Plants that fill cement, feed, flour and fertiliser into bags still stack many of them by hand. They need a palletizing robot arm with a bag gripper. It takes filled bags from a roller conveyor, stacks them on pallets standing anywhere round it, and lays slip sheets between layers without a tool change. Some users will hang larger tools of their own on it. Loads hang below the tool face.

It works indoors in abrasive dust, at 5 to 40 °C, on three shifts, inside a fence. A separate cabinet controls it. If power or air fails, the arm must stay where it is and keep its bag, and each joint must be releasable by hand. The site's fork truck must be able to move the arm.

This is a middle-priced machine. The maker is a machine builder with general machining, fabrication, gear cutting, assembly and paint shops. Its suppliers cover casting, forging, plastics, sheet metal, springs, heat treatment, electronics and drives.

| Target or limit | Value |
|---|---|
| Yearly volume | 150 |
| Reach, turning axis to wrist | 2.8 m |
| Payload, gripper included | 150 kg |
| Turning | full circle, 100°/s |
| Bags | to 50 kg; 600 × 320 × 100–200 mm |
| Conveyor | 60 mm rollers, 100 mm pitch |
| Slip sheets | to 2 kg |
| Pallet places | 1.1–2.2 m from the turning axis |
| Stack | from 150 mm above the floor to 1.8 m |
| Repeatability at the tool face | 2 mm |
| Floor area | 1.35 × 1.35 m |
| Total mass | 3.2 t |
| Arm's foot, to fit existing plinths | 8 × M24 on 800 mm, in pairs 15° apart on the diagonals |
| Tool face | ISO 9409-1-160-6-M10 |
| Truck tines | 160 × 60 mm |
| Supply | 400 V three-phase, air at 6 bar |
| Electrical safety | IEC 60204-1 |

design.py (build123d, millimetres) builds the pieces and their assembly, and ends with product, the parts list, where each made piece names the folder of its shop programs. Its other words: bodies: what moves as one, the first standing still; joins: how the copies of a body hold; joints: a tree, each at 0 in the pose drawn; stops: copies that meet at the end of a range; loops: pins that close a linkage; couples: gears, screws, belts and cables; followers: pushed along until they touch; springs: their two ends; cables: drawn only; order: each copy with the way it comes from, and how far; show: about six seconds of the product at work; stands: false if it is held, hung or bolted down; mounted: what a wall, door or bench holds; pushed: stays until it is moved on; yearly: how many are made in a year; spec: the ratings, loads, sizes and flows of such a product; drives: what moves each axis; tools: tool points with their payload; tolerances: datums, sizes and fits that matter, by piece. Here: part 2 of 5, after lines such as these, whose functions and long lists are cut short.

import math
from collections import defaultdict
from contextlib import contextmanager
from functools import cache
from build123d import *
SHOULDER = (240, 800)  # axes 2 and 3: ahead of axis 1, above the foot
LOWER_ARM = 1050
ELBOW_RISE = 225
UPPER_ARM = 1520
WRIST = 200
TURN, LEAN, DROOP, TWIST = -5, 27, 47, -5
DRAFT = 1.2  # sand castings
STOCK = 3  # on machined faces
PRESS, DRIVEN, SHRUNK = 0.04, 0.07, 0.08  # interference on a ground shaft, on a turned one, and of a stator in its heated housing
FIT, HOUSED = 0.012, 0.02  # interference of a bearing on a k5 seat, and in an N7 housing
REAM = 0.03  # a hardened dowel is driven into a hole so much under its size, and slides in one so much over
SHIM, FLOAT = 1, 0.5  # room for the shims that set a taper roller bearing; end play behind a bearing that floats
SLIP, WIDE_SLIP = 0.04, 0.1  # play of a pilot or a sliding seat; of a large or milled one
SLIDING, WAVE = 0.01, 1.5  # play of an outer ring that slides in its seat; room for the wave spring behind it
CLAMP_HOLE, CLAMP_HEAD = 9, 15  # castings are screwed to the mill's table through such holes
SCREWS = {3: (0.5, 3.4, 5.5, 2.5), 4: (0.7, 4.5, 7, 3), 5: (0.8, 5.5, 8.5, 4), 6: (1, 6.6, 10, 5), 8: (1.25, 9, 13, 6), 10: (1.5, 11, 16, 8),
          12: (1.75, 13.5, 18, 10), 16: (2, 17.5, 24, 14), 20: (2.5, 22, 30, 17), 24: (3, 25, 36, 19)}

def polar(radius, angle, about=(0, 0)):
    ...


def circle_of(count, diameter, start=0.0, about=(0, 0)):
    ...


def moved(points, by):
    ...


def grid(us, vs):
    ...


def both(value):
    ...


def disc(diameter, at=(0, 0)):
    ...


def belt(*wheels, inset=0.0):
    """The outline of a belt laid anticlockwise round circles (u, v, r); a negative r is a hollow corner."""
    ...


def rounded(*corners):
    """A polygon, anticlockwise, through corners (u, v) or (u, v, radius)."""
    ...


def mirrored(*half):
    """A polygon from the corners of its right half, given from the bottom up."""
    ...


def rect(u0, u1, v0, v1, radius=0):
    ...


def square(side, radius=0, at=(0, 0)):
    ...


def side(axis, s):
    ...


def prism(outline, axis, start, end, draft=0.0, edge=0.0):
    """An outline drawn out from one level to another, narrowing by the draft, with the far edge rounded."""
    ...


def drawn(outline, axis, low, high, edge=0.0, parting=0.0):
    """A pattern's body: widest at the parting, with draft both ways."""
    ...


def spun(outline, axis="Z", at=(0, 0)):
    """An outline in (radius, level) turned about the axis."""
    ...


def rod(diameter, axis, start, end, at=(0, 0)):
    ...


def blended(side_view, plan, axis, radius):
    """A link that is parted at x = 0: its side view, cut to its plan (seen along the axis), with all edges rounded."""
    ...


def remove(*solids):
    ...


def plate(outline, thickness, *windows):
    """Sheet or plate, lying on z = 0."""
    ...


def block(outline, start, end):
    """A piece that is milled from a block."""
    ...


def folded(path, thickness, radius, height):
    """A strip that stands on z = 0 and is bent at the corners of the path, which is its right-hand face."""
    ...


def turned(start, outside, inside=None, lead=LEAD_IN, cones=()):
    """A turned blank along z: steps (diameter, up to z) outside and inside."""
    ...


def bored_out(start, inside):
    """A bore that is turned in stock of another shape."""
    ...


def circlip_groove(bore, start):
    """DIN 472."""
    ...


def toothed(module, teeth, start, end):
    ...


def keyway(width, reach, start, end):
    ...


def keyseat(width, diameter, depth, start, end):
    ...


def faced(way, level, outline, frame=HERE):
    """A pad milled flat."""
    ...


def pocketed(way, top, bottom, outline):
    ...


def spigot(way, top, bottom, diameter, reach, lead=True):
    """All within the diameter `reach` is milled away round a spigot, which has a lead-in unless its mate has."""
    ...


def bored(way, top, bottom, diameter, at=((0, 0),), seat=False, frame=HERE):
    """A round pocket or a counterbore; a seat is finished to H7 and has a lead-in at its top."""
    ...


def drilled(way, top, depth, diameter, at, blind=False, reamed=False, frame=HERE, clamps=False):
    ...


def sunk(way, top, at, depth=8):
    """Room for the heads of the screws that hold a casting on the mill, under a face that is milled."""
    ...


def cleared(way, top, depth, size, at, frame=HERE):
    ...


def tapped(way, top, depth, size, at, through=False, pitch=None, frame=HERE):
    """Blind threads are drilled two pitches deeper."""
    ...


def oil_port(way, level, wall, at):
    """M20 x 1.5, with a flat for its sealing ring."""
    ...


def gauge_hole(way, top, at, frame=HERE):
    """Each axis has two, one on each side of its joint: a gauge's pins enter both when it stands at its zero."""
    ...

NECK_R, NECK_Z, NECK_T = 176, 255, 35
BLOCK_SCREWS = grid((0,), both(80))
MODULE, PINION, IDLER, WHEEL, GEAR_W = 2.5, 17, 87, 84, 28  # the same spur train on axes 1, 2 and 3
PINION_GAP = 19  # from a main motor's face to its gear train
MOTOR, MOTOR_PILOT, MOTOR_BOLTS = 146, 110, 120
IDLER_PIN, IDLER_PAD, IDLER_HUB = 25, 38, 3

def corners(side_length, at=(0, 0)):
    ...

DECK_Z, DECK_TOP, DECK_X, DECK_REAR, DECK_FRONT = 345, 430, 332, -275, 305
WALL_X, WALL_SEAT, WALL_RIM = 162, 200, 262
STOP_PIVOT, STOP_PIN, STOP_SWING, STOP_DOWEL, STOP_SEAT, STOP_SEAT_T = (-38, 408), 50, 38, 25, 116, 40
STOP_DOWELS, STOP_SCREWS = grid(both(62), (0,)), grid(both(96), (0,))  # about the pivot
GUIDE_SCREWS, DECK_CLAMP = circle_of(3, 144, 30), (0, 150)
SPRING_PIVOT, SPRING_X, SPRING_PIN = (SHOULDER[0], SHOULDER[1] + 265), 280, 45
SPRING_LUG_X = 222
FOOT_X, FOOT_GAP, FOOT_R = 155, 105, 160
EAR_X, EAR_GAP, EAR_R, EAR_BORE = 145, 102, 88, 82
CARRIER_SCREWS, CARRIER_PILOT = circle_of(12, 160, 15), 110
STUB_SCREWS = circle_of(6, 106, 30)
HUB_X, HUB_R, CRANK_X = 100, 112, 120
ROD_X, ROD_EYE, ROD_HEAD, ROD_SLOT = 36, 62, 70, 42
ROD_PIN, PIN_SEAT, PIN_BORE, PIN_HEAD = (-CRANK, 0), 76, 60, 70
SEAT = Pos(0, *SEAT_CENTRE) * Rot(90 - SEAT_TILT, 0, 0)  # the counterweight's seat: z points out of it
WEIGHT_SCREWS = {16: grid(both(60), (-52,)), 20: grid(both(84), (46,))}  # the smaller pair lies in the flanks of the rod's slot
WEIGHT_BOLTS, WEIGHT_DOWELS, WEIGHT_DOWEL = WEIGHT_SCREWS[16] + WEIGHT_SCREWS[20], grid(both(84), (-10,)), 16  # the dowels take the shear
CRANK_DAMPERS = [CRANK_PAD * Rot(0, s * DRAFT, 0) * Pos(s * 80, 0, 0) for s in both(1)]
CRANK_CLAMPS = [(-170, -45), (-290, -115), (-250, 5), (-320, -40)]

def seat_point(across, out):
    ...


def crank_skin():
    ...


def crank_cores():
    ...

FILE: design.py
def make_crank():
    with BuildPart() as part:
        add(crank_skin())
        remove(*crank_cores())
        for s in both(1):
            way = side("X", s)
            drilled(way, s * CRANK_X, 62, CLAMP_HOLE, CRANK_CLAMPS, clamps=True)
            faced(way, s * HUB_X, disc(2 * HUB_R))
            pocketed(way, s * (CRANK_X + 1), -s, rounded(*[(*seat_point(t, w), 11) for t, w in ((-95, 0), (-95, 24), (95, 24), (95, 0))]))
            bored(way, s * CRANK_X, s * PIN_SEAT, PIN_HEAD + 2, [ROD_PIN])
            bored(way, s * PIN_SEAT, s * (ROD_SLOT - 1), PIN_BORE, [ROD_PIN], seat=True)
        bored("+X", HUB_X, HUB_X - 24, 125 - HOUSED, seat=True)
        bored("-X", -HUB_X, -HUB_X + 10, CARRIER_PILOT, seat=True)
        tapped("-X", -HUB_X, 34, 16, CARRIER_SCREWS)
        tapped("+Z", 0, 25, 16, WEIGHT_SCREWS[16], frame=SEAT)
        tapped("+Z", 0, 36, 20, WEIGHT_SCREWS[20], frame=SEAT)
        drilled("+Z", 0, 22, WEIGHT_DOWEL - REAM, WEIGHT_DOWELS, blind=True, reamed=True, frame=SEAT)
        tapped("-Y", -80, 14, 8, grid(both(84), (-22,)), frame=SEAT)  # the two spare threads in its back
        for pad in CRANK_DAMPERS:
            tapped("+Z", 0, 23, 12, [(0, 0)], frame=pad)
        gauge_hole("+Y", HUB_R + 1, (-70, 0))
    return part.part


ROD_CLAMPS = grid((0,), (200, 420, 630, 850))
ROD_EYES, COLLAR_X = grid((0,), (0, LOWER_ARM)), 21


@cache
def rod_skin():
    view = belt((0, 0, ROD_EYE), (190, 150, -150), (190, LOWER_ARM - 160, -150), (0, LOWER_ARM, ROD_HEAD), (-190, LOWER_ARM - 160, -150), (-190, 150, -150))
    with BuildPart() as part:
        add(drawn(view, "X", -ROD_X - 1, ROD_X + 1, 7))
        for s in both(1):
            remove(prism(belt((0, 115, 27), (0, LOWER_ARM - 120, 27)), "X", s * (ROD_X + 2), s * 9, 12, 7))
            add([prism(disc(110, eye), "X", s * 30, s * (ROD_X + 5), DRAFT) for eye in ROD_EYES])
    return part.part


@cache
def rod_cores():
    return [drawn(disc(78, eye), "X", -ROD_X - 30, ROD_X + 30) for eye in ROD_EYES]


def make_parallel_rod():
    with BuildPart() as part:
        add(rod_skin())
        remove(*rod_cores())
        drilled("+X", 9, 18, CLAMP_HOLE, ROD_CLAMPS, clamps=True)
        for eye in ROD_EYES:
            faced("+X", ROD_X + 2, disc(120, eye))
            faced("-X", -ROD_X - 2, disc(120, eye))
        bored("+X", ROD_X + 2, -14, 90 - HOUSED, ROD_EYES, seat=True)
        bored("-X", -ROD_X - 2, -COLLAR_X + 1, 90 - HOUSED, ROD_EYES, seat=True)
        bored("-X", -COLLAR_X + 1, -13, 82, ROD_EYES)
    return part.part


def make_rod_collar():
    """One on each side of a rod's bearing. They ride on the pin and let the rod roll by a quarter of a degree only; their flanges keep it off the cheeks."""
    with BuildPart() as part:
        turned(COLLAR_X, [(90 + DRIVEN, ROD_X + 2), (106, ROD_SLOT - 1.5)], [(PIN_BORE + 0.3, ROD_SLOT - 1.5)], 0.5)
    return part.part


WEIGHT_PARTING, WEIGHT_WALL, DOME_R, DOME_CENTRE = 92, 72, 550, (0, 40, -259)
WEIGHT_GRIP = 48  # under the heads of its bolts
HORN_TOP = 285  # it lies on these two flats when its seat is milled
SCOOP = (0, -758)
ARCH_R, ARCH_END = 416, -228  # the tail is arched underneath, so that it passes over the base's stop post when the upper arm is right up


def dome(radius):
    return Solid.make_sphere(radius, Plane(DOME_CENTRE, x_dir=(0, 0, -1), z_dir=(1, 0, 0)))


@cache
def counterweight_skin():
    plan = mirrored((238, -304, 26), (248, -190, 400), (241, -86, 30), (164, -22, 90), (152, 88, 32))
    seat = mirrored((122, -88, 10), (127, -64, 60), (127, -44, 20), (122, -14, 90), (119, 82, 20))
    with BuildPart() as part:
        crown = (prism(plan, "Z", WEIGHT_PARTING, 330, 4) & dome(DOME_R)).solid()
        add(crown.fillet(16, crown.faces().filter_by(GeomType.SPHERE)[0].edges()))
        remove(prism(rounded((135, 135), (135, 330), (-100, 330), (-100, HORN_TOP), (31, HORN_TOP), (37, 205, 45)), "X", -300, 300))  # the horns' step
        add(Solid.make_loft([(Pos(0, 0, 14) * seat).outer_wire(), (Pos(0, 0, WEIGHT_PARTING) * plan).outer_wire()], ruled=True))
        add(prism(rect(*both(CRANK_X - 2), -74, 74, 14), "Z", 20, -STOCK, 3))
    return part.part


@cache
def counterweight_cores():
    with BuildPart() as room:  # the hollow keeps the wall within what the foundry pours
        add(prism(mirrored((178, ARCH_END + 30, 22), (174, -108, 30), (118, -52, 40), (108, 14, 16)), "Z", WEIGHT_PARTING + 18, 300) & dome(DOME_R - WEIGHT_WALL))
        add(prism(mirrored((130, -130, 30), (116, -36, 60), (108, 68, 16)), "Z", WEIGHT_PARTING - 14, 135))
        add(drawn(rect(*both(ROD_SLOT + 6), -82, 170, 14), "Z", -40, 340, parting=WEIGHT_PARTING))
    arch = prism(disc(2 * ARCH_R, (0, DOME_CENTRE[2])), "Y", -350, ARCH_END, edge=20)
    scoop = prism(disc(940, SCOOP), "Z", 0, 230).fuse(arch) & drawn(rect(-222, 222, -345, -200, 20), "Z", 10, 220, parting=WEIGHT_PARTING)
    return [room.part, scoop]


def make_counterweight():
    with BuildPart() as part:
        add(counterweight_skin())
        remove(*counterweight_cores())
        faced("-Z", 0, rect(*both(CRANK_X + 5), -82, 82))
        bored("+Z", 290, WEIGHT_GRIP, 34, WEIGHT_BOLTS)
        for size, at in WEIGHT_SCREWS.items():
            cleared("+Z", WEIGHT_GRIP, WEIGHT_GRIP, size, at)
        drilled("-Z", 0, 22, WEIGHT_DOWEL + REAM, WEIGHT_DOWELS, blind=True, reamed=True)
    return part.part


# ================================================================ elbow housing and its covers
LINE_4 = (0, ELBOW_RISE)
LUG_X, LUG_R, ROD_EAR_X, CUP_X, BEARING_CAP_T = 97, 85, 85, 69, 2
CAGE_ROOM = {"30214": (112, 5), "32920": (131.5, 7), "32928": (178, 8)}  # behind each taper roller cup: the shoulder's bore and its depth
NOSE_Y, FRONT_BEARING_Y, REAR_BEARING_Y = 150, 100, -187
CASE_Y, CASE_FLOOR, CASE_FRONT, LID_Y, DOME_Y = -296, -222, -200, -320, -460
FIRST_4, SECOND_4 = (1.25, 20, 117), (2, 17, 122)  # module, pinion and wheel of the two axis 4 stages
TRAIN_4 = 7  # its line's slope
LAY_4 = polar(SECOND_4[0] * sum(SECOND_4[1:]) / 2, TRAIN_4, LINE_4)
MOTOR_4 = polar(FIRST_4[0] * sum(FIRST_4[1:]) / 2, TRAIN_4, LAY_4)
# The lay shaft runs in two eccentric bushes. Both are turned by the same number of holes until the output mesh has 0.03 of play at the wheel's tightest place;
# that only opens the first mesh
ECCENTRIC, BUSH_HOLES, BUSH_PIN, BUSH_FLANGE_T = 0.3, 24, 4, 4
LAY_SEAT = polar(ECCENTRIC, TRAIN_4 - 90, LAY_4)
CASE_BUSH, LID_BUSH = (47, 56, 14, 68), (62, 72, 17, 84)  # bore, outside, length and the circle of holes
LID_SCREWS = [polar(139, a, LINE_4) for a in (85, 150, 210, 275)] + moved([(-110, -131), (62, -38), (62, 38), (-95, 90)], MOTOR_4)
LID_CLAMPS = [LID_SCREWS[k] for k in (1, 2, 4, 7)]
LID_DOWELS, LID_DOWEL = [polar(139, 180, LINE_4), (MOTOR_4[0] + 66, MOTOR_4[1])], 8
ANVIL_WAY, ANVIL_WAY_Y = 16, CASE_FRONT + 5.5  # a post backs the lay shaft through this thread while its rear bearing is pressed on; a plug then shuts it
DOME_SCREWS = moved(grid(both(88), both(78)), LINE_4)
FILLER_4, STAND_X, DRAIN_4, DRAIN_4_X = (-255, ELBOW_RISE + 25), -152, (62, ELBOW_RISE), -119
EAR_PAD = Pos(0, -291, -39) * Rot(210, 0, 0)  # under the rod's ears: z points out of it
ELBOW_DAMPERS = [EAR_PAD * Rot(0, s * DRAFT, 0) * Pos(s * 63, 0, 0) for s in both(1)]
ELBOW_CLAMPS = [(-130, 72), (-300, 38), (66, 48), (-80, 62)]


def bush_pin(bush):
    return [polar(bush[3] / 2, TRAIN_4 + 90, LAY_SEAT)]


def lid_outline(inset=0):
    return belt((*LINE_4, 150), (MOTOR_4[0] + 52, MOTOR_4[1] - 50, 27), (MOTOR_4[0] + 52, MOTOR_4[1] + 50, 27), inset=inset)


@cache
def elbow_housing_skin():
    with BuildPart() as part:
        add(spun(rounded((0, CASE_FLOOR), (122, CASE_FLOOR), (116, 50, 150), (122, 85, 30), (122, NOSE_Y + STOCK, 4), (0, NOSE_Y + STOCK + 4)), "Y", LINE_4))
        case = prism(lid_outline(), "Y", CASE_Y - 20, CASE_FRONT + 20)
        add(case & prism(rounded((-170, CASE_Y - 4.5), (0, CASE_Y - 8), (320, CASE_Y - 1.5), (320, CASE_FRONT + 1.5), (0, CASE_FRONT + 8), (-170, CASE_FRONT + 4.5)), "Z", 0, 450))
        add(prism(rect(CASE_Y + 3, CASE_FRONT - 2, ELBOW_RISE - 50, ELBOW_RISE + 50, 8), "X", -132, STAND_X, DRAFT))  # it stands on this pad when it is bored
        add(drawn(belt((0, 0, LUG_R + 2), (95, 185, 30), (-200, 185, 30), (-215, 85, 30), (-135, -10, -40)), "X", -LUG_X, LUG_X, 14))
        add(drawn(belt((*ROD_PIN, ROD_HEAD + 2), (-225, 70, 45), (-250, 110, 30), (-303, 92, -20)), "X", -ROD_EAR_X, ROD_EAR_X, 10))
        add(EAR_PAD * drawn(rect(-24, 24, -35, 0, 3), "X", -ROD_EAR_X + 1, ROD_EAR_X - 1))
    return part.part


@cache
def elbow_housing_cores():
    with BuildPart() as room:
        add(spun(rounded((0, CASE_FLOOR - 5), (62, CASE_FLOOR - 5), (62, -165), (100, -150, 10), (96, 60, 10), (84, 80), (84, FRONT_BEARING_Y + STOCK), (92, FRONT_BEARING_Y + STOCK), (92, NOSE_Y + 60), (0, NOSE_Y + 63)), "Y", LINE_4))
        add(prism(belt((*LINE_4, 128), (*LAY_4, 81), (*MOTOR_4, 50)), "Y", CASE_FLOOR, CASE_Y - 50) & drawn(rect(CASE_Y - 45, CASE_FLOOR + 20, 50, 400), "X", -200, 350))
    with BuildPart() as lug:  # the cables' way
        add(drawn(rounded((-130, -125, 20), (125, -125, 20), (125, 66, 20), (-130, 20, 10)), "X", -36, 36))
        add(prism(rect(-100, 67, 10, 72), "X", -36, 36))
        add(drawn(disc(106), "X", -LUG_X - 30, LUG_X + 30))
        add(prism(belt((45, 72, 22), (-160, 92, 18), (-110, 64, 22), (-40, 50, 20)), "X", -62, 62))
        add(prism(belt((-155, 86, 17), (-188, 110, 18), (-190, 76, 16)), "X", -62, 62))
        add(prism(belt((-150, 86, 16), (-262, 58, 16)), "X", -34, 34))
        add(drawn(rounded((-510, -105, 20), (-215, -105, 20), (-215, 30, 10), (-300, 72, 10), (-335, 90, 10), (-510, 90, 10)), "X", -ROD_SLOT, ROD_SLOT))
    return [room.part, lug.part]


def make_elbow_housing():
    with BuildPart() as part:
        add(elbow_housing_skin())
        remove(*elbow_housing_cores())
        drilled("+Y", CASE_FRONT + 10, 64, 6.8, LID_CLAMPS, clamps=True)
        drilled("-Y", CASE_Y - 8, 64, 6.8, LID_CLAMPS, clamps=True)
        sunk("-Y", CASE_Y - 8, LID_CLAMPS, 15)
        for s in both(1):
            way = side("X", s)
            drilled(way, s * LUG_X, 66, CLAMP_HOLE, ELBOW_CLAMPS, clamps=True)
            bored(way, s * LUG_X, s * (CUP_X - BEARING_CAP_T), 125 - HOUSED, seat=True)
            bored(way, s * (CUP_X - BEARING_CAP_T), s * (CUP_X - CAGE_ROOM["30214"][1] - BEARING_CAP_T - 1), CAGE_ROOM["30214"][0] + 2 * BEARING_CAP_T + 1)
            bored(way, s * ROD_EAR_X, s * PIN_SEAT, PIN_HEAD + 2, [ROD_PIN])
            bored(way, s * PIN_SEAT, s * (ROD_SLOT - 1), PIN_BORE, [ROD_PIN], seat=True)
        oil_port("-X", STAND_X, 30, FILLER_4)
        faced("+Y", NOSE_Y, disc(256, LINE_4))
        bored("+Y", NOSE_Y, FRONT_BEARING_Y, 190 - HOUSED, [LINE_4], seat=True)
        bored("+Y", FRONT_BEARING_Y, FRONT_BEARING_Y - CAGE_ROOM["32928"][1], CAGE_ROOM["32928"][0], [LINE_4])
        pocketed("+Y", CASE_FRONT + 9, CASE_FRONT, rect(MOTOR_4[0] - 75, MOTOR_4[0] + 95, MOTOR_4[1] - 125, MOTOR_4[1] + 125, 11))
        bored("+Y", CASE_FRONT, CASE_FRONT - 6, MOTOR_PILOT, [MOTOR_4], seat=True)
        bored("+Y", CASE_FRONT - 6, CASE_FLOOR - 1, 40, [MOTOR_4])
        tapped("+Y", CASE_FRONT, 20, 10, corners(MOTOR_BOLTS, MOTOR_4))
        tapped("+Y", ANVIL_WAY_Y, 13, ANVIL_WAY, [LAY_SEAT], through=True, pitch=1.5)
        faced("-Y", CASE_Y, rect(-160, 320, 135, 385))
        faced("-Y", CASE_Y, rect(-160, 200, 74, 136))
        bored("-Y", CASE_FLOOR, REAR_BEARING_Y, 140 - HOUSED, [LINE_4], seat=True)
        bored("-Y", REAR_BEARING_Y, REAR_BEARING_Y + CAGE_ROOM["32920"][1], CAGE_ROOM["32920"][0], [LINE_4])
        bored("-Y", CASE_FLOOR - 1, CASE_FLOOR + 1, CASE_BUSH[3] + 14, [LAY_SEAT])
        bored("-Y", CASE_FLOOR + 1, CASE_FLOOR + 14, CASE_BUSH[1], [LAY_SEAT], seat=True)
        bored("-Y", CASE_FLOOR + 14, CASE_FLOOR + 15, 36, [LAY_SEAT])
        drilled("-Y", CASE_FLOOR + 1, 9, BUSH_PIN, bush_pin(CASE_BUSH), blind=True, reamed=True)
        tapped("-X", DRAIN_4_X, 24, 10, [DRAIN_4], through=True, pitch=1)
        for pad in ELBOW_DAMPERS:
            tapped("+Z", 0, 26, 8, [(0, 0)], frame=pad)
        gauge_hole("+Z", ELBOW_RISE + 122, (0, 120))
        tapped("-Y", CASE_Y, 30, 8, LID_SCREWS)
        drilled("-Y", CASE_Y, 14, LID_DOWEL, LID_DOWELS, blind=True, reamed=True)
    return part.part


@cache
def gear_lid_skin():
    with BuildPart() as part:
        add(prism(lid_outline(), "Y", CASE_Y + STOCK, LID_Y, DRAFT, 5))
        add(prism(rect(MOTOR_4[0] - 76, MOTOR_4[0] + 48, MOTOR_4[1] - 45, MOTOR_4[1] + 74, 22), "Y", LID_Y + 5, LID_Y - 24, 8, 8))
        add([prism(rect(x - 4, x + 4, MOTOR_4[1] - 66, MOTOR_4[1] - 30, 3), "Y", LID_Y + 2, LID_Y - 10, 5) for x in range(164, 255, 18)])  # ribs
        remove(prism(disc(130, LINE_4), "Y", LID_Y - 1, CASE_Y + STOCK + 1, DRAFT))
    return part.part


def make_gear_lid():
    with BuildPart() as part:
        add(gear_lid_skin())
        drilled("+Y", CASE_Y + STOCK, CASE_Y + STOCK - LID_Y, SCREWS[8][1], LID_SCREWS, clamps=True)
        sunk("+Y", CASE_Y + STOCK, LID_CLAMPS)
        faced("+Y", CASE_Y, lid_outline(-4))
        bored("+Y", CASE_Y, CASE_Y - 15, 150, [LINE_4], seat=True)
        bored("+Y", CASE_Y, CASE_Y - LID_BUSH[2] - FLOAT, LID_BUSH[1], [LAY_SEAT], seat=True)
        drilled("+Y", CASE_Y, 9, BUSH_PIN, bush_pin(LID_BUSH), blind=True, reamed=True)
        drilled("+Y", CASE_Y, 12, LID_DOWEL, LID_DOWELS, blind=True, reamed=True)
        bored("-Y", LID_Y, LID_Y + 9, 15, LID_SCREWS)
        tapped("-Y", LID_Y, 14, 8, DOME_SCREWS)
    return part.part


def make_eccentric_bush(bore, outside, length, circle):
    """Its flange lies on z = 0, and its bore is offset along x."""
    with BuildPart() as part:
        turned(-length, [(outside - SLIDING, 0), (circle + 10, BUSH_FLANGE_T)], [(bore - 3, BUSH_FLANGE_T)], 0.5)
        bored("+Z", BUSH_FLANGE_T, -length - 0.5, bore - HOUSED, [(ECCENTRIC, 0)], seat=True)
        drilled("+Z", BUSH_FLANGE_T, BUSH_FLANGE_T, BUSH_PIN + REAM, circle_of(BUSH_HOLES, circle), reamed=True)
    return part.part


def make_case_bush():
    bore, outside, length, circle = CASE_BUSH
    return make_eccentric_bush(bore, outside, length - 1.5, circle)


def make_lid_bush():
    return make_eccentric_bush(*LID_BUSH)

def rear_cover_body(inset, start):
    view = mirrored((0, 84 + inset), (137 - inset, 104 + inset, 45 - inset), (137 - inset, 388 - inset, 60 - inset))
    crown = Solid.make_sphere(430 - inset, Plane((0, DOME_Y + 424, ELBOW_RISE + 25), x_dir=(0, 1, 0)))
    body = (prism(view, "Y", LID_Y, DOME_Y - 20, 3) & crown).solid()
    body = body.fillet(20 - inset, body.faces().filter_by(GeomType.SPHERE)[0].edges())
    return body.fuse(prism(view, "Y", LID_Y, start)) if start > LID_Y else body


def screw_wells(diameter, start):
    return [prism(disc(diameter, p), "Y", start, DOME_Y - 20, -1) for p in DOME_SCREWS]


def rear_cover_skin():
    return rear_cover_body(0, LID_Y).cut(*screw_wells(17, LID_Y - 4), *screw_wells(SCREWS[8][1], LID_Y))


def make_rear_cover():
    with BuildPart() as part:
        add(rear_cover_skin())
        remove(rear_cover_body(3, LID_Y + 1).cut(*screw_wells(23, LID_Y + 1)))
        remove(prism(mirrored((34, LID_Y - 42, 12), (37, LID_Y + 12)), "Z", 70, 110))  # the cables' way
    return part.part


# ================================================================ forearm, extension and wrist
ARM_SIDE, FLUTE, FLANGE_T, ARM_PILOT, ARM_BORE = 184, 48, 28, 120, 108
FOREARM_REAR, FOREARM_FRONT, EXTENSION = 76, 755, 345
JOINT_SCREWS = grid(both(78), both(64)) + grid(both(64), both(78))
SPINDLE_SCREWS, SPINDLE_PILOT = circle_of(16, 120), 84  # this joint lies between the bearings and carries the forearm's bending
HOSE_PORT, HOSE_CLIPS = (0, 470), [(0, 640), (0, 300)]
SEAL_RING, SEAL_RING_Y = 144, (132, 154)  # its bore and its place


def arm_section(inset=0):
    half = ARM_SIDE / 2 - inset
    return mirrored((0, -half - 2), (half, -half, 20), (half, half, 20), (0, half + 2))


def fluted(start, end):
    """The recesses along the four corners, in which the joint's screws lie."""
    return [prism(rect(start, end, v * FLUTE, v * 140, 8), "X", s * (ARM_SIDE / 2 + 1), s * FLUTE, DRAFT, 5) for s in both(1) for v in both(1)]


@cache
def forearm_skin():
    with BuildPart() as part:
        add(spun(rounded((0, FOREARM_REAR - 5), (74, FOREARM_REAR - STOCK), (74, 126), (76, 129), (76, 148), (84, 151), (84, 400), (0, 402)), "Y"))
        add(prism(arm_section(), "Y", 330, FOREARM_FRONT + 10) & spun(rounded((0, 335), (80, 335), (135, 470), (135, 800), (0, 800)), "Y")
            & drawn(rect(300, FOREARM_FRONT + 4.5, -120, 120), "X", -120, 120))
        remove(*fluted(300, FOREARM_FRONT - FLANGE_T))
    return part.part


@cache
def forearm_cores():
    room = spun(rounded((0, FOREARM_REAR - 62), (39, FOREARM_REAR - 60), (39, 150), (64, 185, 20), (64, 270, 20), (ARM_BORE / 2, 300, 20), (ARM_BORE / 2, FOREARM_FRONT + 60), (0, FOREARM_FRONT + 62)), "Y")
    return [room.fuse(prism(disc(44, HOSE_PORT), "Z", 30, 130, DRAFT))]


def make_forearm():
    with BuildPart() as part:
        add(forearm_skin())
        remove(*forearm_cores())
        faced("-Y", FOREARM_REAR, disc(156))
        spigot("-Y", FOREARM_REAR, SEAL_RING_Y[0], 140 + FIT, 182)
        spigot("-Y", *SEAL_RING_Y, SEAL_RING + DRIVEN, 202, lead=False)
        gauge_hole("+Z", 84, (0, 190))
        bored("-Y", FOREARM_REAR, FOREARM_REAR + 6, SPINDLE_PILOT, seat=True)
        tapped("-Y", FOREARM_REAR, 25, 10, SPINDLE_SCREWS)
        faced("+Y", FOREARM_FRONT, square(200))
        bored("+Y", FOREARM_FRONT, FOREARM_FRONT - 6, ARM_PILOT, seat=True)
        tapped("+Y", FOREARM_FRONT, FLANGE_T + 1, 12, JOINT_SCREWS, through=True)
        tapped("+Z", ARM_SIDE / 2 + 2, 16, 8, HOSE_CLIPS[:1])
    return part.part


def make_seal_ring():  # the hard, ground track of the axis 4 seal
    with BuildPart() as part:
        turned(SEAL_RING_Y[0], [(160, SEAL_RING_Y[1])], [(SEAL_RING, SEAL_RING_Y[1])])
    return part.part


@cache
def extension_skin():
    with BuildPart() as part:
        add(prism(arm_section(), "Y", -20, EXTENSION + 20) & drawn(rect(-9.5, EXTENSION + 4.5, -120, 120), "X", -120, 120))
        remove(*fluted(FLANGE_T + 2, EXTENSION - FLANGE_T - 2))
    return part.part


@cache
def extension_cores():
    bore = spun(rounded((0, -62), (ARM_BORE / 2, -60), (ARM_BORE / 2, EXTENSION + 60), (0, EXTENSION + 62)), "Y")
    return [bore.fuse(*[prism(rect(*both(u), *both(v), 12), "Y", FLANGE_T, EXTENSION - FLANGE_T) for u, v in ((74, 30), (30, 72))])]


def make_extension():
    with BuildPart() as part:
        add(extension_skin())
        remove(*extension_cores())
        for s in both(1):
            for start, v in grid((FLANGE_T, EXTENSION - FLANGE_T - 24), both(1)):
                pocketed(side("X", s), s * (ARM_SIDE / 2 + 1), s * (FLUTE + STOCK), rect(start, start + 24, v * (FLUTE + 1), v * 102, 6))
        sunk("-Y", -10, JOINT_SCREWS, 16)
        sunk("+Y", EXTENSION + 5, JOINT_SCREWS, 11)
        faced("-Y", -5, square(200))
        spigot("-Y", -5, 0, ARM_PILOT - WIDE_SLIP, 260)
        faced("+Y", EXTENSION, square(200))
        bored("+Y", EXTENSION, EXTENSION - 6, ARM_PILOT, seat=True)
        cleared("-Y", 0, FLANGE_T, 12, JOINT_SCREWS)
        cleared("+Y", EXTENSION, FLANGE_T, 12, JOINT_SCREWS)
        tapped("+Z", ARM_SIDE / 2 + 2, 16, 8, HOSE_CLIPS[1:])
    return part.part


FORK_REAR = FOREARM_FRONT + EXTENSION - UPPER_ARM
FORK_X, FORK_GAP, FORK_FLOOR, CHEEK_R, THROAT = 140, 85, 110, 114, -186
MODULE_5, PINION_5, IDLER_5, WHEEL_5, GEARS_5, GEAR_5_W = 2, 17, 77, 80, 123, 14
IDLER_5_AT = (-MODULE_5 * (WHEEL_5 + IDLER_5) / 2, 0)
MOTOR_5, MOTOR_5_X = (IDLER_5_AT[0] - MODULE_5 * (PINION_5 + IDLER_5) / 2, 0), 100
SMALL, SMALL_FLANGE, SMALL_FLANGE_T, SMALL_BOLTS = 100, 128, 14, circle_of(4, 116, 45)
REDUCER_5_X, REDUCER_5_SCREWS, CARRIER_5_SCREWS = 104, circle_of(18, 166, 10), circle_of(12, 76, 15)  # their grip carries the wrist's torques
OVAL_END = {1: (*MOTOR_5, 88), -1: (-100, 0, 92)}  # of the right and the left cover
FORK_PLUGS = grid((-86,), both(60))  # the two clamping holes that lead into the grease
FORK_CLAMPS = FORK_PLUGS + grid((-362,), both(48))
FORK_TOP = Pos(0, -262, 103.3) * Rot(2.8, 0, 0)  # the hose clip's place on its back
COVER_PLUGS, TILT_PLUG = [(4, 19), (MOTOR_5[0] - 45, -19)], (0, -124)  # grease in and out
# the plugs of motors 5 and 6 lie under the left cover, each pair on a bracket
BRACKET_AT, BRACKET_SHEET, BRACKET_H, BRACKET_LONG = grid((-54,), (32, -81)), 4, 34, 49
BRACKET_FOOT, POWER_SOCKET, RESOLVER_SOCKET = grid((20,), (12, 37)), (19, 14), (19, 37)


def oval(hand, inset=0):
    return belt((0, 0, CHEEK_R - 3), OVAL_END[hand], inset=inset)


def oval_screws(hand):
    y, _, r = OVAL_END[hand]
    return [polar(CHEEK_R - 10, a) for a in (-90, -30, 30, 90)] + [polar(r - 7, a, (y, 0)) for a in (100, 180, 260)]


@cache
def wrist_fork_skin():
    view = belt((0, 0, CHEEK_R + 2), (FORK_REAR - 30, 78, 16), (FORK_REAR - 30, -78, 16))
    plan = rounded((92, FORK_REAR - 60), (92, FORK_REAR + 14, 30), (FORK_X - 3, FORK_REAR + 82, 40), (FORK_X - 3, 200), (3 - FORK_X, 200), (3 - FORK_X, -205, 100), (-92, -370, 100), (-92, FORK_REAR - 60))
    with BuildPart() as part:
        add(blended(view, plan, "Z", 14) & drawn(rect(FORK_REAR - 9.5, 200, -150, 150), "X", -150, 150))
        for s in both(1):
            add(prism(oval(s), "X", s * (FORK_X - 24), s * (FORK_X + STOCK), DRAFT))
    return part.part


@cache
def wrist_fork_cores():
    with BuildPart() as room:
        add(spun(rounded((0, FORK_REAR - 62), (ARM_BORE / 2, FORK_REAR - 60), (ARM_BORE / 2, FORK_REAR + 50), (0, FORK_REAR + 50)), "Y"))
        add(prism(rect(FORK_REAR + 36, THROAT - 14, -74, 74, 16), "X", -74, 70))
        add(prism(rounded((-50, -350), (-50, -215), (-97, -198, 12), (-97, -70), (-122, -70), (-122, -195, 30), (-70, -350)), "Z", -32, 32))  # the cables' way
        add(rod(SMALL - 2 * STOCK, "X", 60, MOTOR_5_X, MOTOR_5))
        add(rod(SMALL_FLANGE - 4, "X", MOTOR_5_X - SMALL_FLANGE_T + STOCK, FORK_FLOOR + 1, MOTOR_5))
        for s in both(1):
            add(prism(oval(s, 14), "X", s * FORK_FLOOR, s * (FORK_X + 30)))
        remove(prism(disc(30, IDLER_5_AT), "X", FORK_FLOOR, GEARS_5 - 4, DRAFT), rod(20, "X", FORK_FLOOR, GEARS_5 + STOCK, IDLER_5_AT))
        add(drawn(rect(THROAT, 160, -160, 160, 12), "X", -FORK_GAP, FORK_GAP))
        add(rod(144, "X", FORK_GAP - 1, FORK_FLOOR + 1))
        add(rod(86, "X", 1 - FORK_GAP, -FORK_FLOOR - 1))
    return [room.part]


def make_wrist_fork():
    seat = MOTOR_5_X - SMALL_FLANGE_T
    with BuildPart() as part:
        add(wrist_fork_skin())
        remove(*wrist_fork_cores())
        for s in both(1):
            drilled(side("X", s), s * (FORK_X - 10), 64, CLAMP_HOLE, FORK_CLAMPS, clamps=True)
            faced(side("X", s), s * FORK_X, oval(s, -3))
            tapped(side("X", s), s * FORK_X, 14, 6, oval_screws(s))
        bored("+X", FORK_FLOOR + 1, REDUCER_5_X, 182)
        bored("+X", REDUCER_5_X, FORK_GAP - 1, 150, seat=True)
        tapped("+X", REDUCER_5_X, REDUCER_5_X - FORK_GAP, 6, REDUCER_5_SCREWS, through=True)
        bored("+X", FORK_FLOOR + 1, seat, SMALL_FLANGE + 2, [MOTOR_5])
        bored("+X", seat, 69, SMALL, [MOTOR_5], seat=True)
        tapped("+X", seat, 16, 6, moved(SMALL_BOLTS, MOTOR_5), through=True)
        bored("+X", GEARS_5 + STOCK + 1, GEARS_5, 24, [IDLER_5_AT])
        bored("+X", GEARS_5, GEARS_5 - 6.5, 12, [IDLER_5_AT], seat=True)
        tapped("+X", GEARS_5 - 6.5, 19, 10, [IDLER_5_AT])
        tapped("+X", FORK_FLOOR, 11, 10, FORK_PLUGS, pitch=1)
        bored("-X", -FORK_FLOOR, -88, 95 - HOUSED, seat=True)
        tapped("-X", -FORK_FLOOR, 10, 4, [p for at in BRACKET_AT for p in moved(BRACKET_FOOT, at)])
        tapped("+Z", 0, 16, 8, [(0, 0)], frame=FORK_TOP)
        gauge_hole("+Z", CHEEK_R, (-98, 0))
        faced("-Y", FORK_REAR - 5, square(200))
        spigot("-Y", FORK_REAR - 5, FORK_REAR, ARM_PILOT - WIDE_SLIP, 264)
        tapped("-Y", FORK_REAR, 25, 12, JOINT_SCREWS)
    return part.part


COVER_T = 12


def make_wrist_cover(hand):
    """It lies on z = 0 and is drawn as seen from the right."""
    with BuildPart() as part:
        plate(oval(hand), COVER_T)
        pocketed(side("Z", -hand), COVER_T * (hand < 0), COVER_T / 2, oval(hand, 14))
        cleared("+Z", COVER_T, COVER_T, 6, oval_screws(hand))
        bored(side("Z", hand), COVER_T * (hand > 0), COVER_T / 2 - hand * 0.5, 11, oval_screws(hand))
        if hand > 0:
            tapped("+Z", COVER_T, COVER_T / 2, 10, COVER_PLUGS, through=True, pitch=1)
    return part.part


def make_right_wrist_cover():
    return make_wrist_cover(1)


def make_left_wrist_cover():
    return make_wrist_cover(-1)


def make_plug_bracket():
    """It stands on its edge; its foot lies along x, on y = 0."""
    with BuildPart() as part:
        folded([(0, BRACKET_H), (0, 0), (30, 0)], BRACKET_SHEET, BRACKET_SHEET, BRACKET_LONG)
        cleared("-Y", 0, BRACKET_SHEET, 4, BRACKET_FOOT)
        for size, at in ((20, POWER_SOCKET), (16, RESOLVER_SOCKET)):
            tapped("-X", 0, BRACKET_SHEET, size, [at], through=True, pitch=1.5)
    return part.part


TILT_X, TILT_FACE, TILT_PARTING, TILT_TAIL = 68, -140, -70, 62  # the tool points down z
MOTOR_6_Z, REDUCER_6_Z = -120, -176
REDUCER_6_SCREWS, PIVOT_SCREWS = circle_of(12, 146, 15), circle_of(4, 47, 45)


@cache
def tilt_housing_skin():
    with BuildPart() as part:
        add(drawn(rect(-74, 74, -66, 66, 20), "Z", TILT_PARTING - 12, TILT_TAIL, 8, TILT_PARTING))
        add(drawn(disc(164), "Z", TILT_FACE - STOCK, TILT_PARTING + 8, 3, TILT_PARTING))
    return part.part


@cache
def tilt_housing_cores():
    seat = MOTOR_6_Z + SMALL_FLANGE_T
    room = spun(rounded((0, TILT_FACE - 70), (62, TILT_FACE - 70), (63, seat - STOCK), (47, seat - STOCK), (47, seat + 14), (62, seat + 22, 4), (62, TILT_PARTING - 2, 6), (53, TILT_PARTING + 10, 10), (53, TILT_TAIL - 11, 4), (0, TILT_TAIL - 11)))
    return [room.fuse(prism(rect(-59, -45, -8, 8, 3), "Z", 0, 40))]  # with a groove that takes the motor's leads to the hollow pivot


def make_tilt_housing():
    seat = MOTOR_6_Z + SMALL_FLANGE_T
    with BuildPart() as part:
        add(tilt_housing_skin())
        remove(*tilt_housing_cores())
        faced("-Z", TILT_FACE, disc(170))
        bored("-Z", TILT_FACE, seat, 132, seat=True)
        bored("-Z", seat, seat + 16, SMALL, seat=True)
        tapped("-Z", seat, 14, 6, SMALL_BOLTS)
        tapped("-Z", TILT_FACE, 16, 6, REDUCER_6_SCREWS)
        for s in both(1):
            faced(side("X", s), s * TILT_X, rect(-80, 80, -56, TILT_TAIL + 12, 11))
        bored("+X", TILT_X, TILT_X - 5, 40, seat=True)
        tapped("+X", TILT_X, 17, 10, [p for p in CARRIER_5_SCREWS if abs(p[0]) > 30])
        tapped("+X", TILT_X, 27, 10, [p for p in CARRIER_5_SCREWS if abs(p[0]) < 30], through=True)
        bored("-X", -TILT_X, 4 - TILT_X, 60, seat=True)
        bored("-X", 4 - TILT_X, -48, 34)
        tapped("-X", 4 - TILT_X, 16, 6, PIVOT_SCREWS, through=True)
        for s in both(1):
            tapped(side("Y", s), s * 81, 15.5, 10, [TILT_PLUG], through=True, pitch=1)
        gauge_hole("+Y", 65, (-45, 0))
        gauge_hole("-X", -81, (0, -118))
    return part.part


# ================================================================ motors: z = 0 is the mounting face, the pinion points down
MOTOR_FLANGE, BARREL_END, SHIELD_END, CAP_END, MOTOR_END = 18, 165, 181, 221, 233
BARREL_BORE, STATOR, STATOR_Z = 124, 136, 36  # the bore as extruded
ROTOR, STACK, TIE_BOLT = 98, 110, MOTOR_END - 8
TIE_BOLTS = circle_of(4, 149, 31)
LID_THREADS, LID_SOCKET, LID_RESOLVER, RESOLVER_SIDE = corners(90), (52, 0), (0, -48), -32
# Aluminium outgrows the stator when hot, so a dowel through the barrel holds it as well: its size, its length and its place
STATOR_PIN, SMALL_STATOR_PIN = (4, 8, 120), (5, 10, 57)
BRAKE_SCREWS, LEAD_WAY, SOCKET_Z = circle_of(3, 92, 90), (57, 0), SHIELD_END + 20
WINDING_STEP, WINDING_AIR = 4, 3  # the end windings lie so far inside the stator's skin, and have at least so much air to all metal
REAR_SEAT, SMALL_REAR_SEAT = 162, 113  # the back of the rear bearing, which a wave spring pushes forward
WINDING_BORE, RESOLVER_Z = STATOR - 2 * (WINDING_STEP - WINDING_AIR), REAR_SEAT + 3
GRIND = 0.15  # a side, on hardened seats


def motor_corners():
    """The profile that barrel, shield, cap and lid share: a square with a groove at each corner for the mounting screws."""
    half, groove = MOTOR / 2, MOTOR_BOLTS / 2 - 10
    quarter = [(half, groove, 4), (groove, groove, 10), (groove, half, 4)]
    return [(*polar(math.hypot(u, v), math.degrees(math.atan2(v, u)) + 90 * k), r) for k in range(4) for u, v, r in quarter]


def make_motor_flange():
    with BuildPart() as part:
        block(square(MOTOR, 12), -4, MOTOR_FLANGE + 3)
        spigot("+Z", MOTOR_FLANGE + 3, MOTOR_FLANGE, WINDING_BORE - WIDE_SLIP, 212)
        bored("+Z", MOTOR_FLANGE + 3, 9, 72 - HOUSED, seat=True)
        bored("+Z", 9, 7, 64)
        cleared("+Z", MOTOR_FLANGE, MOTOR_FLANGE, 10, corners(MOTOR_BOLTS))
        tapped("+Z", MOTOR_FLANGE, 13, 6, TIE_BOLTS)
        spigot("-Z", -4, 0, MOTOR_PILOT - WIDE_SLIP, 212)
        bored("-Z", -4, 7, 68, seat=True)
    return part.part


def make_motor_barrel():
    with BuildPart() as part:
        add(prism(rounded(*motor_corners()).cut(disc(BARREL_BORE), *[disc(SCREWS[6][1], p) for p in TIE_BOLTS]).face(), "Z", MOTOR_FLANGE, BARREL_END))
        bored_out(MOTOR_FLANGE, [(WINDING_BORE, STATOR_Z), (STATOR - SHRUNK, BARREL_END)])
        drilled("+X", MOTOR / 2, (MOTOR - STATOR) / 2 + 1, STATOR_PIN[0], [(0, STATOR_PIN[2])], reamed=True)
    return part.part


def make_motor_shield():
    boss = REAR_SEAT - 14
    with BuildPart() as part:
        block(rounded(*motor_corners()), boss, SHIELD_END)
        bored("+Z", SHIELD_END, RESOLVER_Z, 52 + SLIP, seat=True)
        bored("+Z", RESOLVER_Z, RESOLVER_Z - 2, 46)
        pocketed("+Z", SHIELD_END, SHIELD_END - 4, belt((18, 0, 4.5), (*LEAD_WAY, 4.5)))  # for the resolver's lead
        cleared("+Z", SHIELD_END, SHIELD_END - BARREL_END, 6, TIE_BOLTS)
        drilled("+Z", SHIELD_END, SHIELD_END - BARREL_END + 3, 9, [LEAD_WAY])
        tapped("+Z", SHIELD_END, 14, 5, BRAKE_SCREWS)
        spigot("-Z", boss, BARREL_END - 3, 66, 184)
        spigot("-Z", BARREL_END - 3, BARREL_END, STATOR - SHRUNK - WIDE_SLIP, 184)
        bored("-Z", boss, REAR_SEAT + WAVE, 52 + SLIDING, seat=True)
    return part.part


def make_motor_cap():
    with BuildPart() as part:
        block(rounded(*motor_corners()), SHIELD_END, CAP_END)
        bored("+Z", CAP_END, SHIELD_END - 0.5, BARREL_BORE)
        cleared("+Z", CAP_END, CAP_END - SHIELD_END, 6, TIE_BOLTS)
        tapped("+X", MOTOR / 2, 13, 25, [(0, SOCKET_Z)], through=True, pitch=1.5)
        tapped("+X", MOTOR / 2, 26, 16, [(RESOLVER_SIDE, SOCKET_Z)], through=True, pitch=1.5)
    return part.part


def make_motor_lid(upright=False):
    thickness = MOTOR_END - CAP_END
    with BuildPart() as part:
        plate(rounded(*motor_corners()), thickness)
        cleared("+Z", thickness, thickness, 6, TIE_BOLTS)
        if upright:
            tapped("+Z", thickness, 7.5, 6, LID_THREADS)
            tapped("+Z", thickness, thickness, 25, [LID_SOCKET], through=True, pitch=1.5)
            tapped("+Z", thickness, thickness, 16, [LID_RESOLVER], through=True, pitch=1.5)
    return part.part


def make_axis_1_motor_lid():
    # it carries the shroud, and the sockets that the other motors have in their side
    return make_motor_lid(upright=True)


def make_main_shaft(module, teeth, start, end, neck):
    """The neck's later steps are cones."""
    with BuildPart() as part:
        turned(start, [(module * (teeth + 2), end), *neck, (50 + FIT, 21), (62, STATOR_Z), (56 + PRESS, STATOR_Z + STACK - 1), (32, REAR_SEAT - 15), (25 + FIT, RESOLVER_Z), (22 + FIT, SHIELD_END), (20, SHIELD_END + 33)], cones=range(2, len(neck) + 1))
        toothed(module, teeth, start, end)
        keyseat(6, 20, 3.5, SHIELD_END + 7, SHIELD_END + 27)
    return part.part


def make_motor_shaft():
    return make_main_shaft(MODULE, PINION, -PINION_GAP - GEAR_W - 1, -PINION_GAP - 1, [(34, -1)])


def make_axis_4_motor_shaft():
    return make_main_shaft(*FIRST_4[:2], -49, -27, [(21.5, -17), (26, -10), (38, -1)])


SMALL_BARREL, SMALL_SHIELD, SMALL_END, SMALL_STATOR, SMALL_STATOR_Z = 115, 126, 164, 85, 32  # the wrist motors
SMALL_ROTOR, SMALL_STACK, SMALL_RESOLVER_Z = 60, 70, SMALL_REAR_SEAT + 3
SMALL_TIES, SMALL_BRAKE_SCREWS, SMALL_LEAD_WAY, SMALL_LEADS_Z = circle_of(3, 92.5, 60), circle_of(3, 64, 60), (37.5, 0), SMALL_SHIELD + 9


def make_wrist_motor_housing():
    with BuildPart() as part:
        turned(0, [(SMALL_FLANGE, SMALL_FLANGE_T), (SMALL - WIDE_SLIP, SMALL_BARREL)], [(55, 8), (51, 10), (62 - HOUSED, 22), (SMALL_STATOR - 2 * (WINDING_STEP - WINDING_AIR), SMALL_STATOR_Z), (SMALL_STATOR - SHRUNK, SMALL_BARREL)], 0.5)
        cleared("-Z", 0, SMALL_FLANGE_T, 6, SMALL_BOLTS)
        tapped("+Z", SMALL_BARREL, 12, 4, SMALL_TIES)
        drilled("+X", SMALL / 2, (SMALL - SMALL_STATOR) / 2 + 1, SMALL_STATOR_PIN[0], [(0, SMALL_STATOR_PIN[2])], reamed=True)
    return part.part


def make_wrist_motor_shield():
    with BuildPart() as part:
        turned(SMALL_REAR_SEAT - 9, [(44, SMALL_BARREL - 2), (SMALL_STATOR - SHRUNK - SLIP, SMALL_BARREL), (SMALL - 1, SMALL_SHIELD)], [(35 + SLIDING, SMALL_REAR_SEAT + WAVE), (30, SMALL_RESOLVER_Z), (37 + SLIP, SMALL_SHIELD)], 0.5)
        cleared("+Z", SMALL_SHIELD, SMALL_SHIELD - SMALL_BARREL, 4, SMALL_TIES)
        drilled("+Z", SMALL_SHIELD, SMALL_SHIELD - SMALL_BARREL + 2, 7, [SMALL_LEAD_WAY])
        drilled("+X", SMALL / 2, 33, 4, [(0, SMALL_SHIELD - 5)])  # for the resolver's lead
        tapped("+Z", SMALL_SHIELD, 9.5, 4, SMALL_BRAKE_SCREWS)
    return part.part


def make_wrist_motor_cap():
    with BuildPart() as part:
        turned(SMALL_SHIELD, [(SMALL - 1, SMALL_END)], [(82, SMALL_END - 6), (0, SMALL_END)], 0.5)
        cleared("+Z", SMALL_END, SMALL_END - SMALL_SHIELD, 4, SMALL_TIES)
        pocketed("+Z", SMALL_END, SMALL_LEADS_Z - 4, belt((SMALL / 2 - 5, 0, 7), (SMALL / 2 + 5, 0, 7)))  # the leads lie in it while the motor slides in
    return part.part


def make_wrist_motor_shaft():
    with BuildPart() as part:
        turned(-38, [(MODULE_5 * (PINION_5 + 2), -22), (27, 0), (40 + FIT, 22), (46, SMALL_STATOR_Z), (36 + PRESS, SMALL_STATOR_Z + SMALL_STACK - 1), (22, SMALL_REAR_SEAT - 10), (17 + FIT, SMALL_RESOLVER_Z), (15 + FIT, SMALL_SHIELD), (14, SMALL_SHIELD + 27)], lead=0.5)
        toothed(MODULE_5, PINION_5, -38, -22)
        keyseat(5, 14, 3, SMALL_SHIELD + 6, SMALL_SHIELD + 22)
    return part.part


# ================================================================ gears
def tip(module, teeth):
    return module * (teeth + 2)


def make_idler():
    with BuildPart() as part:
        turned(-IDLER_HUB, [(62, 0), (tip(MODULE, IDLER), GEAR_W)], [(46, 0), (52 - HOUSED, GEAR_W)])
        circlip_groove(52, BEARINGS["3205"][3])
        drilled("+Z", GEAR_W, GEAR_W, 25, circle_of(8, 140))
        toothed(MODULE, IDLER, 0, GEAR_W)
    return part.part


def make_keyed_wheel(module, teeth, width, bore, key, depth):
    with BuildPart() as part:
        turned(0, [(tip(module, teeth), width)], [(bore, width)])
        keyway(key, bore / 2 + depth, 0, width)  # DIN 6885
        toothed(module, teeth, 0, width)
    return part.part


def make_centre_wheel():
    with BuildPart() as part:
        add(make_keyed_wheel(MODULE, WHEEL, GEAR_W, 110, 12, 3.3))
        drilled("+Z", GEAR_W, GEAR_W, 25, CARRIER_SCREWS)  # a shoulder carrier's screws go in through these
    return part.part


def make_lay_wheel():
    return make_keyed_wheel(FIRST_4[0], FIRST_4[2], 20, 28, 8, 3.3)


def make_wrist_wheel():
    return make_keyed_wheel(MODULE_5, WHEEL_5, GEAR_5_W, 40, 6, 2.8)


def make_wrist_idler():
    with BuildPart() as part:
        turned(-2, [(40, 0), (tip(MODULE_5, IDLER_5), GEAR_5_W)], [(27, 0), (32 - HOUSED, GEAR_5_W)], 0.5)
        circlip_groove(32, BEARINGS["6201"][3])
        drilled("+Z", GEAR_5_W, GEAR_5_W, 25, circle_of(6, 95))
        toothed(MODULE_5, IDLER_5, 0, GEAR_5_W)
    return part.part


def make_lay_shaft():
    """z = 0 lies on the gear case's floor, and z points to the lid."""
    end = CASE_FLOOR - CASE_Y
    with BuildPart() as part:
        turned(-14, [(20 + FIT, 0), (28 + PRESS, 26), (tip(*SECOND_4[:2]), end), (25 + FIT, end + 17)], lead=0.5)
        toothed(*SECOND_4[:2], 26, end)
        keyseat(8, 28, 4, 4, 22)
    return part.part


SPINDLE_END, WHEEL_4_SCREWS = 292, circle_of(12, 78)  # their grip carries the torque of axis 4


def make_spindle():
    """z = 0 is the forearm's rear face, and z points to the rear."""
    with BuildPart() as part:
        turned(-4, [(SPINDLE_PILOT - SLIP, 0), (137, 14), (102, 258), (100 + FIT, SPINDLE_END)], [(56, SPINDLE_END)])
        cleared("+Z", 14, 14, 10, SPINDLE_SCREWS)
        tapped("+Z", SPINDLE_END, 26, 10, WHEEL_4_SCREWS)
    return part.part


def make_axis_4_wheel():
    """Its hub sets the taper roller bearings, through shims that lie on z = 0."""
    with BuildPart() as part:
        turned(SHIM, [(116, 42), (tip(SECOND_4[0], SECOND_4[2]), 78), (120, 100)], [(100 + SLIP, 4), (56, 44), (98, 100)])
        cleared("+Z", 44, 40, 10, WHEEL_4_SCREWS)
        toothed(SECOND_4[0], SECOND_4[2], 42, 78)
    return part.part


# ================================================================ pins, stubs and hubs: z is the distance from the robot's middle
TUBE_Z = (235, DECK_TOP + 4)
CARRIER_BORE = (CARRIER_PILOT, 35)  # of a main reducer, and its depth: a sleeve backs the input through it while the centre wheel is pressed on


def make_cable_tube():  # hard and ground, for the seal that runs on it
    with BuildPart() as part:
        turned(TUBE_Z[0], [(CARRIER_BORE[0] + PRESS, NECK_Z + CARRIER_BORE[1] - 5), (90, TUBE_Z[1])], [(82, TUBE_Z[1])])
    return part.part


def make_cable_guide():
    """It turns with the deck, and keeps the harness off the tube's standing rim."""
    with BuildPart() as part:
        add(spun(rounded((37, -26, 1), (40, -26, 1), (40, 6), (48, 6), (48, 0), (82, 0), (82, 6), (62, 6), (61, 16, 4), (37, 16, 14))))
        remove(*[rod(SCREWS[6][1], "Z", 0, 6, p) for p in GUIDE_SCREWS])
    return part.part


def make_pivot_stub():  # its blind end shuts the oil in the hollow reducer
    with BuildPart() as part:
        turned(HUB_X - 24, [(80 + FIT, HUB_X - 2 + 2 * FLOAT), (90 + DRIVEN, FOOT_X - 10), (CARRIER_PILOT - SLIP, FOOT_X + 5)], [(50, FOOT_X - 10), (0, FOOT_X + 5)])
    return part.part


def make_crank_hub():  # blind likewise
    with BuildPart() as part:
        turned(HUB_X - 8, [(CARRIER_PILOT - WIDE_SLIP, HUB_X), (200 + FIT, FOOT_X - 5 + 2 * FLOAT), (212, FOOT_X), (CARRIER_PILOT - SLIP, FOOT_X + 5)], [(80, FOOT_X - 10), (0, FOOT_X + 5)])
        cleared("+Z", FOOT_X, FOOT_X - HUB_X, 16, CARRIER_SCREWS)
    return part.part


def make_rod_pin():
    with BuildPart() as part:
        turned(-50, [(50 - SLIP, -15), (50 + FIT, 14), (PIN_BORE - SLIP, PIN_SEAT), (PIN_HEAD, PIN_SEAT + 8)])
        tapped("-Z", -50, 36, 16, [(0, 0)])
    return part.part


def make_pin_sleeve():
    with BuildPart() as part:
        turned(14, [(PIN_BORE - SLIP, PIN_SEAT), (PIN_HEAD, PIN_SEAT + 8)], [(50, 52), (17.5, 67), (26, PIN_SEAT + 8)])
    return part.part


CONE_BACK, STUB_FLANGE, EYE_SEAT = CUP_X + 26.25, EAR_X + 15, (SPRING_X - 14, SPRING_X + 13.5)
STUB_NECK, NIPPLE_Z = 58, STUB_FLANGE + 16


def make_elbow_stub():
    with BuildPart() as part:
        turned(CUP_X + 2, [(70 + FIT, CONE_BACK + SHIM), (EAR_BORE - SLIP, EAR_X), (130, STUB_FLANGE), (STUB_NECK, EYE_SEAT[0] - 4), (47, EYE_SEAT[0]), (40 + FIT, EYE_SEAT[1])])
        cleared("+Z", STUB_FLANGE, STUB_FLANGE - EAR_X, 10, STUB_SCREWS)
        drilled("-Z", CUP_X + 2, NIPPLE_Z + 5 - CUP_X - 2, 16, [(0, 0)], blind=True)  # the grease's way to the bearing's inner side
        tapped("+X", STUB_NECK / 2, STUB_NECK / 2 - 7, 6, [(0, NIPPLE_Z)], through=True)
        tapped("+Z", EYE_SEAT[1], 28, 12, [(0, 0)])
    return part.part


def make_bearing_cap():  # it shuts an elbow bearing off from the cables' slot, and is dished to clear its cage
    bore, depth = CAGE_ROOM["30214"]
    with BuildPart() as part:
        turned(-depth, [(bore + 2 * BEARING_CAP_T, 0), (124.5, BEARING_CAP_T)], [(0, BEARING_CAP_T - depth), (bore, BEARING_CAP_T)], 0.3)
    return part.part


def make_spring_pin():
    with BuildPart() as part:
        turned(WALL_X + 2, [(SPRING_PIN + DRIVEN, SPRING_LUG_X), (58, EYE_SEAT[0] - 4), (47, EYE_SEAT[0]), (40 + FIT, EYE_SEAT[1])])
        tapped("+Z", EYE_SEAT[1], 28, 12, [(0, 0)])
    return part.part


def make_end_washer():
    with BuildPart() as part:
        turned(0, [(47, 1), (66, 8)], [(13.5, 8)])
    return part.part


def make_hollow_pivot():
    with BuildPart() as part:
        turned(TILT_X - 4, [(60 - SLIP, 87), (60 + FIT, 106 + FLOAT), (69, 112)], [(34, 112)], 0.5)
        cleared("+Z", 112, 48, 6, PIVOT_SCREWS)
    return part.part


FLANGE_SCREWS, FLANGE_DOWEL = circle_of(6, 160, 30), [(80, 0)]  # ISO 9409-1-160-6-M10


def make_tool_flange():
    """The tool's face is z = 0."""
    with BuildPart() as part:
        turned(0, [(190, 20), (112, WRIST + REDUCER_6_Z + 3)], [(100, 14), (40, WRIST + REDUCER_6_Z), (104 + SLIP, WRIST + REDUCER_6_Z + 3)])
        cleared("-Z", 14, 10, 8, CARRIER_5_SCREWS)
        tapped("-Z", 0, 20, 10, FLANGE_SCREWS, through=True)
        drilled("-Z", 0, 12, 10, FLANGE_DOWEL, blind=True, reamed=True)
        gauge_hole("-X", -95, (0, 10))
    return part.part

def make_stop_pin():
    """It hangs from z = 0. It is soft: a crash bends it over its seat, which takes the blow's energy, and it is then renewed."""
    with BuildPart() as part:
        turned(-180, [(STOP_PIN, 40)], lead=3)
        drilled("+X", STOP_PIN / 2, STOP_PIN, 25 + REAM, [(0, 0)], reamed=True)
    return part.part


def make_stop_seat():
    """Drawn about the pin's pivot. At each end of its swing the pin lies against two flanks, one above the pivot and one below."""
    waist, slope, low, high = STOP_PIN / 2 / math.cos(math.radians(STOP_SWING)), math.tan(math.radians(STOP_SWING)), 26, 24
    half = [(waist, 0, 2), (waist + low * slope, -low, 3), (STOP_SEAT, -low, 8), (STOP_SEAT, 24, 8), (50, 64, 20)]
    slot = [(waist + high * slope, high, 4), (20, 49, 10)]
    with BuildPart() as part:
        right = slot[::-1] + half
        plate(rounded(*right, *[(-u, v, r) for u, v, r in right[::-1]]), STOP_SEAT_T)
        cleared("+Z", STOP_SEAT_T, STOP_SEAT_T, 16, STOP_SCREWS)
        drilled("+Z", STOP_SEAT_T, STOP_SEAT_T, STOP_DOWEL + REAM, STOP_DOWELS, reamed=True)
    return part.part


def make_stop_block():
    """A spare stop. It is parked inside the rim, where the pin passes it; the rim is drilled for it if a cell needs less range."""
    with BuildPart() as part:
        plate(rounded((-100, 0, 3), (100, 0, 3), (100, 48, 6), (26, 48, 10), (26, 96, 6), (46, 104, 4), (46, 127, 4), (-46, 127, 4), (-46, 104, 4), (-26, 96, 6), (-26, 48, 10), (-100, 48, 6)), 50)
        cleared("+Y", 48, 48, 16, [(v, 25) for _, v in BLOCK_SCREWS])
    return part.part


# ================================================================ spring cylinders: z runs along them, toward the elbow
CYLINDER, CYLINDER_WALL, TUBE_LENGTH, CAP_T = 210, 6, 670, 12
EYE_R, EYE_FOOT, EYE_T = 46, 36, 25
GUIDE_TUBE, GUIDE_WALL, GUIDE_LENGTH = 50, 5, 560
PISTON_ROD, PISTON_ROD_WALL, PISTON_ROD_LENGTH = 70, 7, 636  # rod and guide tube are ground and hard chromed
WIPER, PISTON_BUSH = (80, 7), (55, 30)  # outside and length
EYE_STUD, STUD_FLANGE_T, STUD_NECK, STUD_LENGTH = 24, 8, 7, 38
TUBE_TOP = -EYE_FOOT - CAP_T  # below the upper eye
END_WALL_Z, END_WALL_T = TUBE_TOP - TUBE_LENGTH - CAP_T, 30
PISTON_Z = EYE_FOOT + STUD_FLANGE_T + PISTON_ROD_LENGTH + 35  # its top, above the lower eye
CLAMP_RING_SCREWS, CYLINDER_VENT = circle_of(4, 112, 45), (0, 52)
JACK_SCREWS = grid((0,), both(70))  # two long M12 screws through the cap push the piston down, and hold the eyes at the pins' distance to fit or take off a cylinder
SPRING_RUN = polar(LOWER_ARM, 90 - LEAN, (0, SHOULDER[1] - SPRING_PIVOT[1]))  # from the lower eye to the upper one
SPRING_SPAN = math.hypot(*SPRING_RUN)
SPRING_FITTED = round(PISTON_Z - SPRING_SPAN - 20 - END_WALL_Z - END_WALL_T, 2)
# The springs are wound to opposite hands and stand on spigots at both ends. Neither is longer than 5.2 mean diameters, so neither can buckle.
SPRING_FREE, SPRING_STEP, SPRING_WIRE = 690, 6, "54SiCr6, 1700 MPa"
OUTER_SPRING, INNER_SPRING = (190, 18, 9, 0), (146, 14, 12.5, 2 * SPRING_STEP)  # diameter, wire, coils, and how much shorter it is
OUTER_SPIGOT, INNER_SPIGOT = [diameter - 2 * wire - 2 for diameter, wire, *_ in (OUTER_SPRING, INNER_SPRING)]


def make_tube(diameter, wall, length):
    with BuildPart() as part:
        with BuildSketch():
            Circle(diameter / 2)
            Circle(diameter / 2 - wall, mode=Mode.SUBTRACT)
        extrude(amount=length)
    return part.part


def make_cylinder_tube():
    return make_tube(CYLINDER, CYLINDER_WALL, TUBE_LENGTH)


def make_guide_tube():
    return make_tube(GUIDE_TUBE, GUIDE_WALL, GUIDE_LENGTH)


def make_piston_rod():
    return make_tube(PISTON_ROD, PISTON_ROD_WALL, PISTON_ROD_LENGTH)


def make_outer_spring():
    return make_tube(*OUTER_SPRING[:2], SPRING_FITTED)


def make_inner_spring():
    return make_tube(*INNER_SPRING[:2], SPRING_FITTED - INNER_SPRING[3])


def make_cylinder_cap():
    with BuildPart() as part:
        turned(-6, [(CYLINDER - 2 * CYLINDER_WALL - 0.5, 0), (CYLINDER, CAP_T)], [(GUIDE_TUBE + 0.3, 0), (0, CAP_T)], 3)
        tapped("+Z", CAP_T, CAP_T + 6, 12, JACK_SCREWS, through=True)
    return part.part
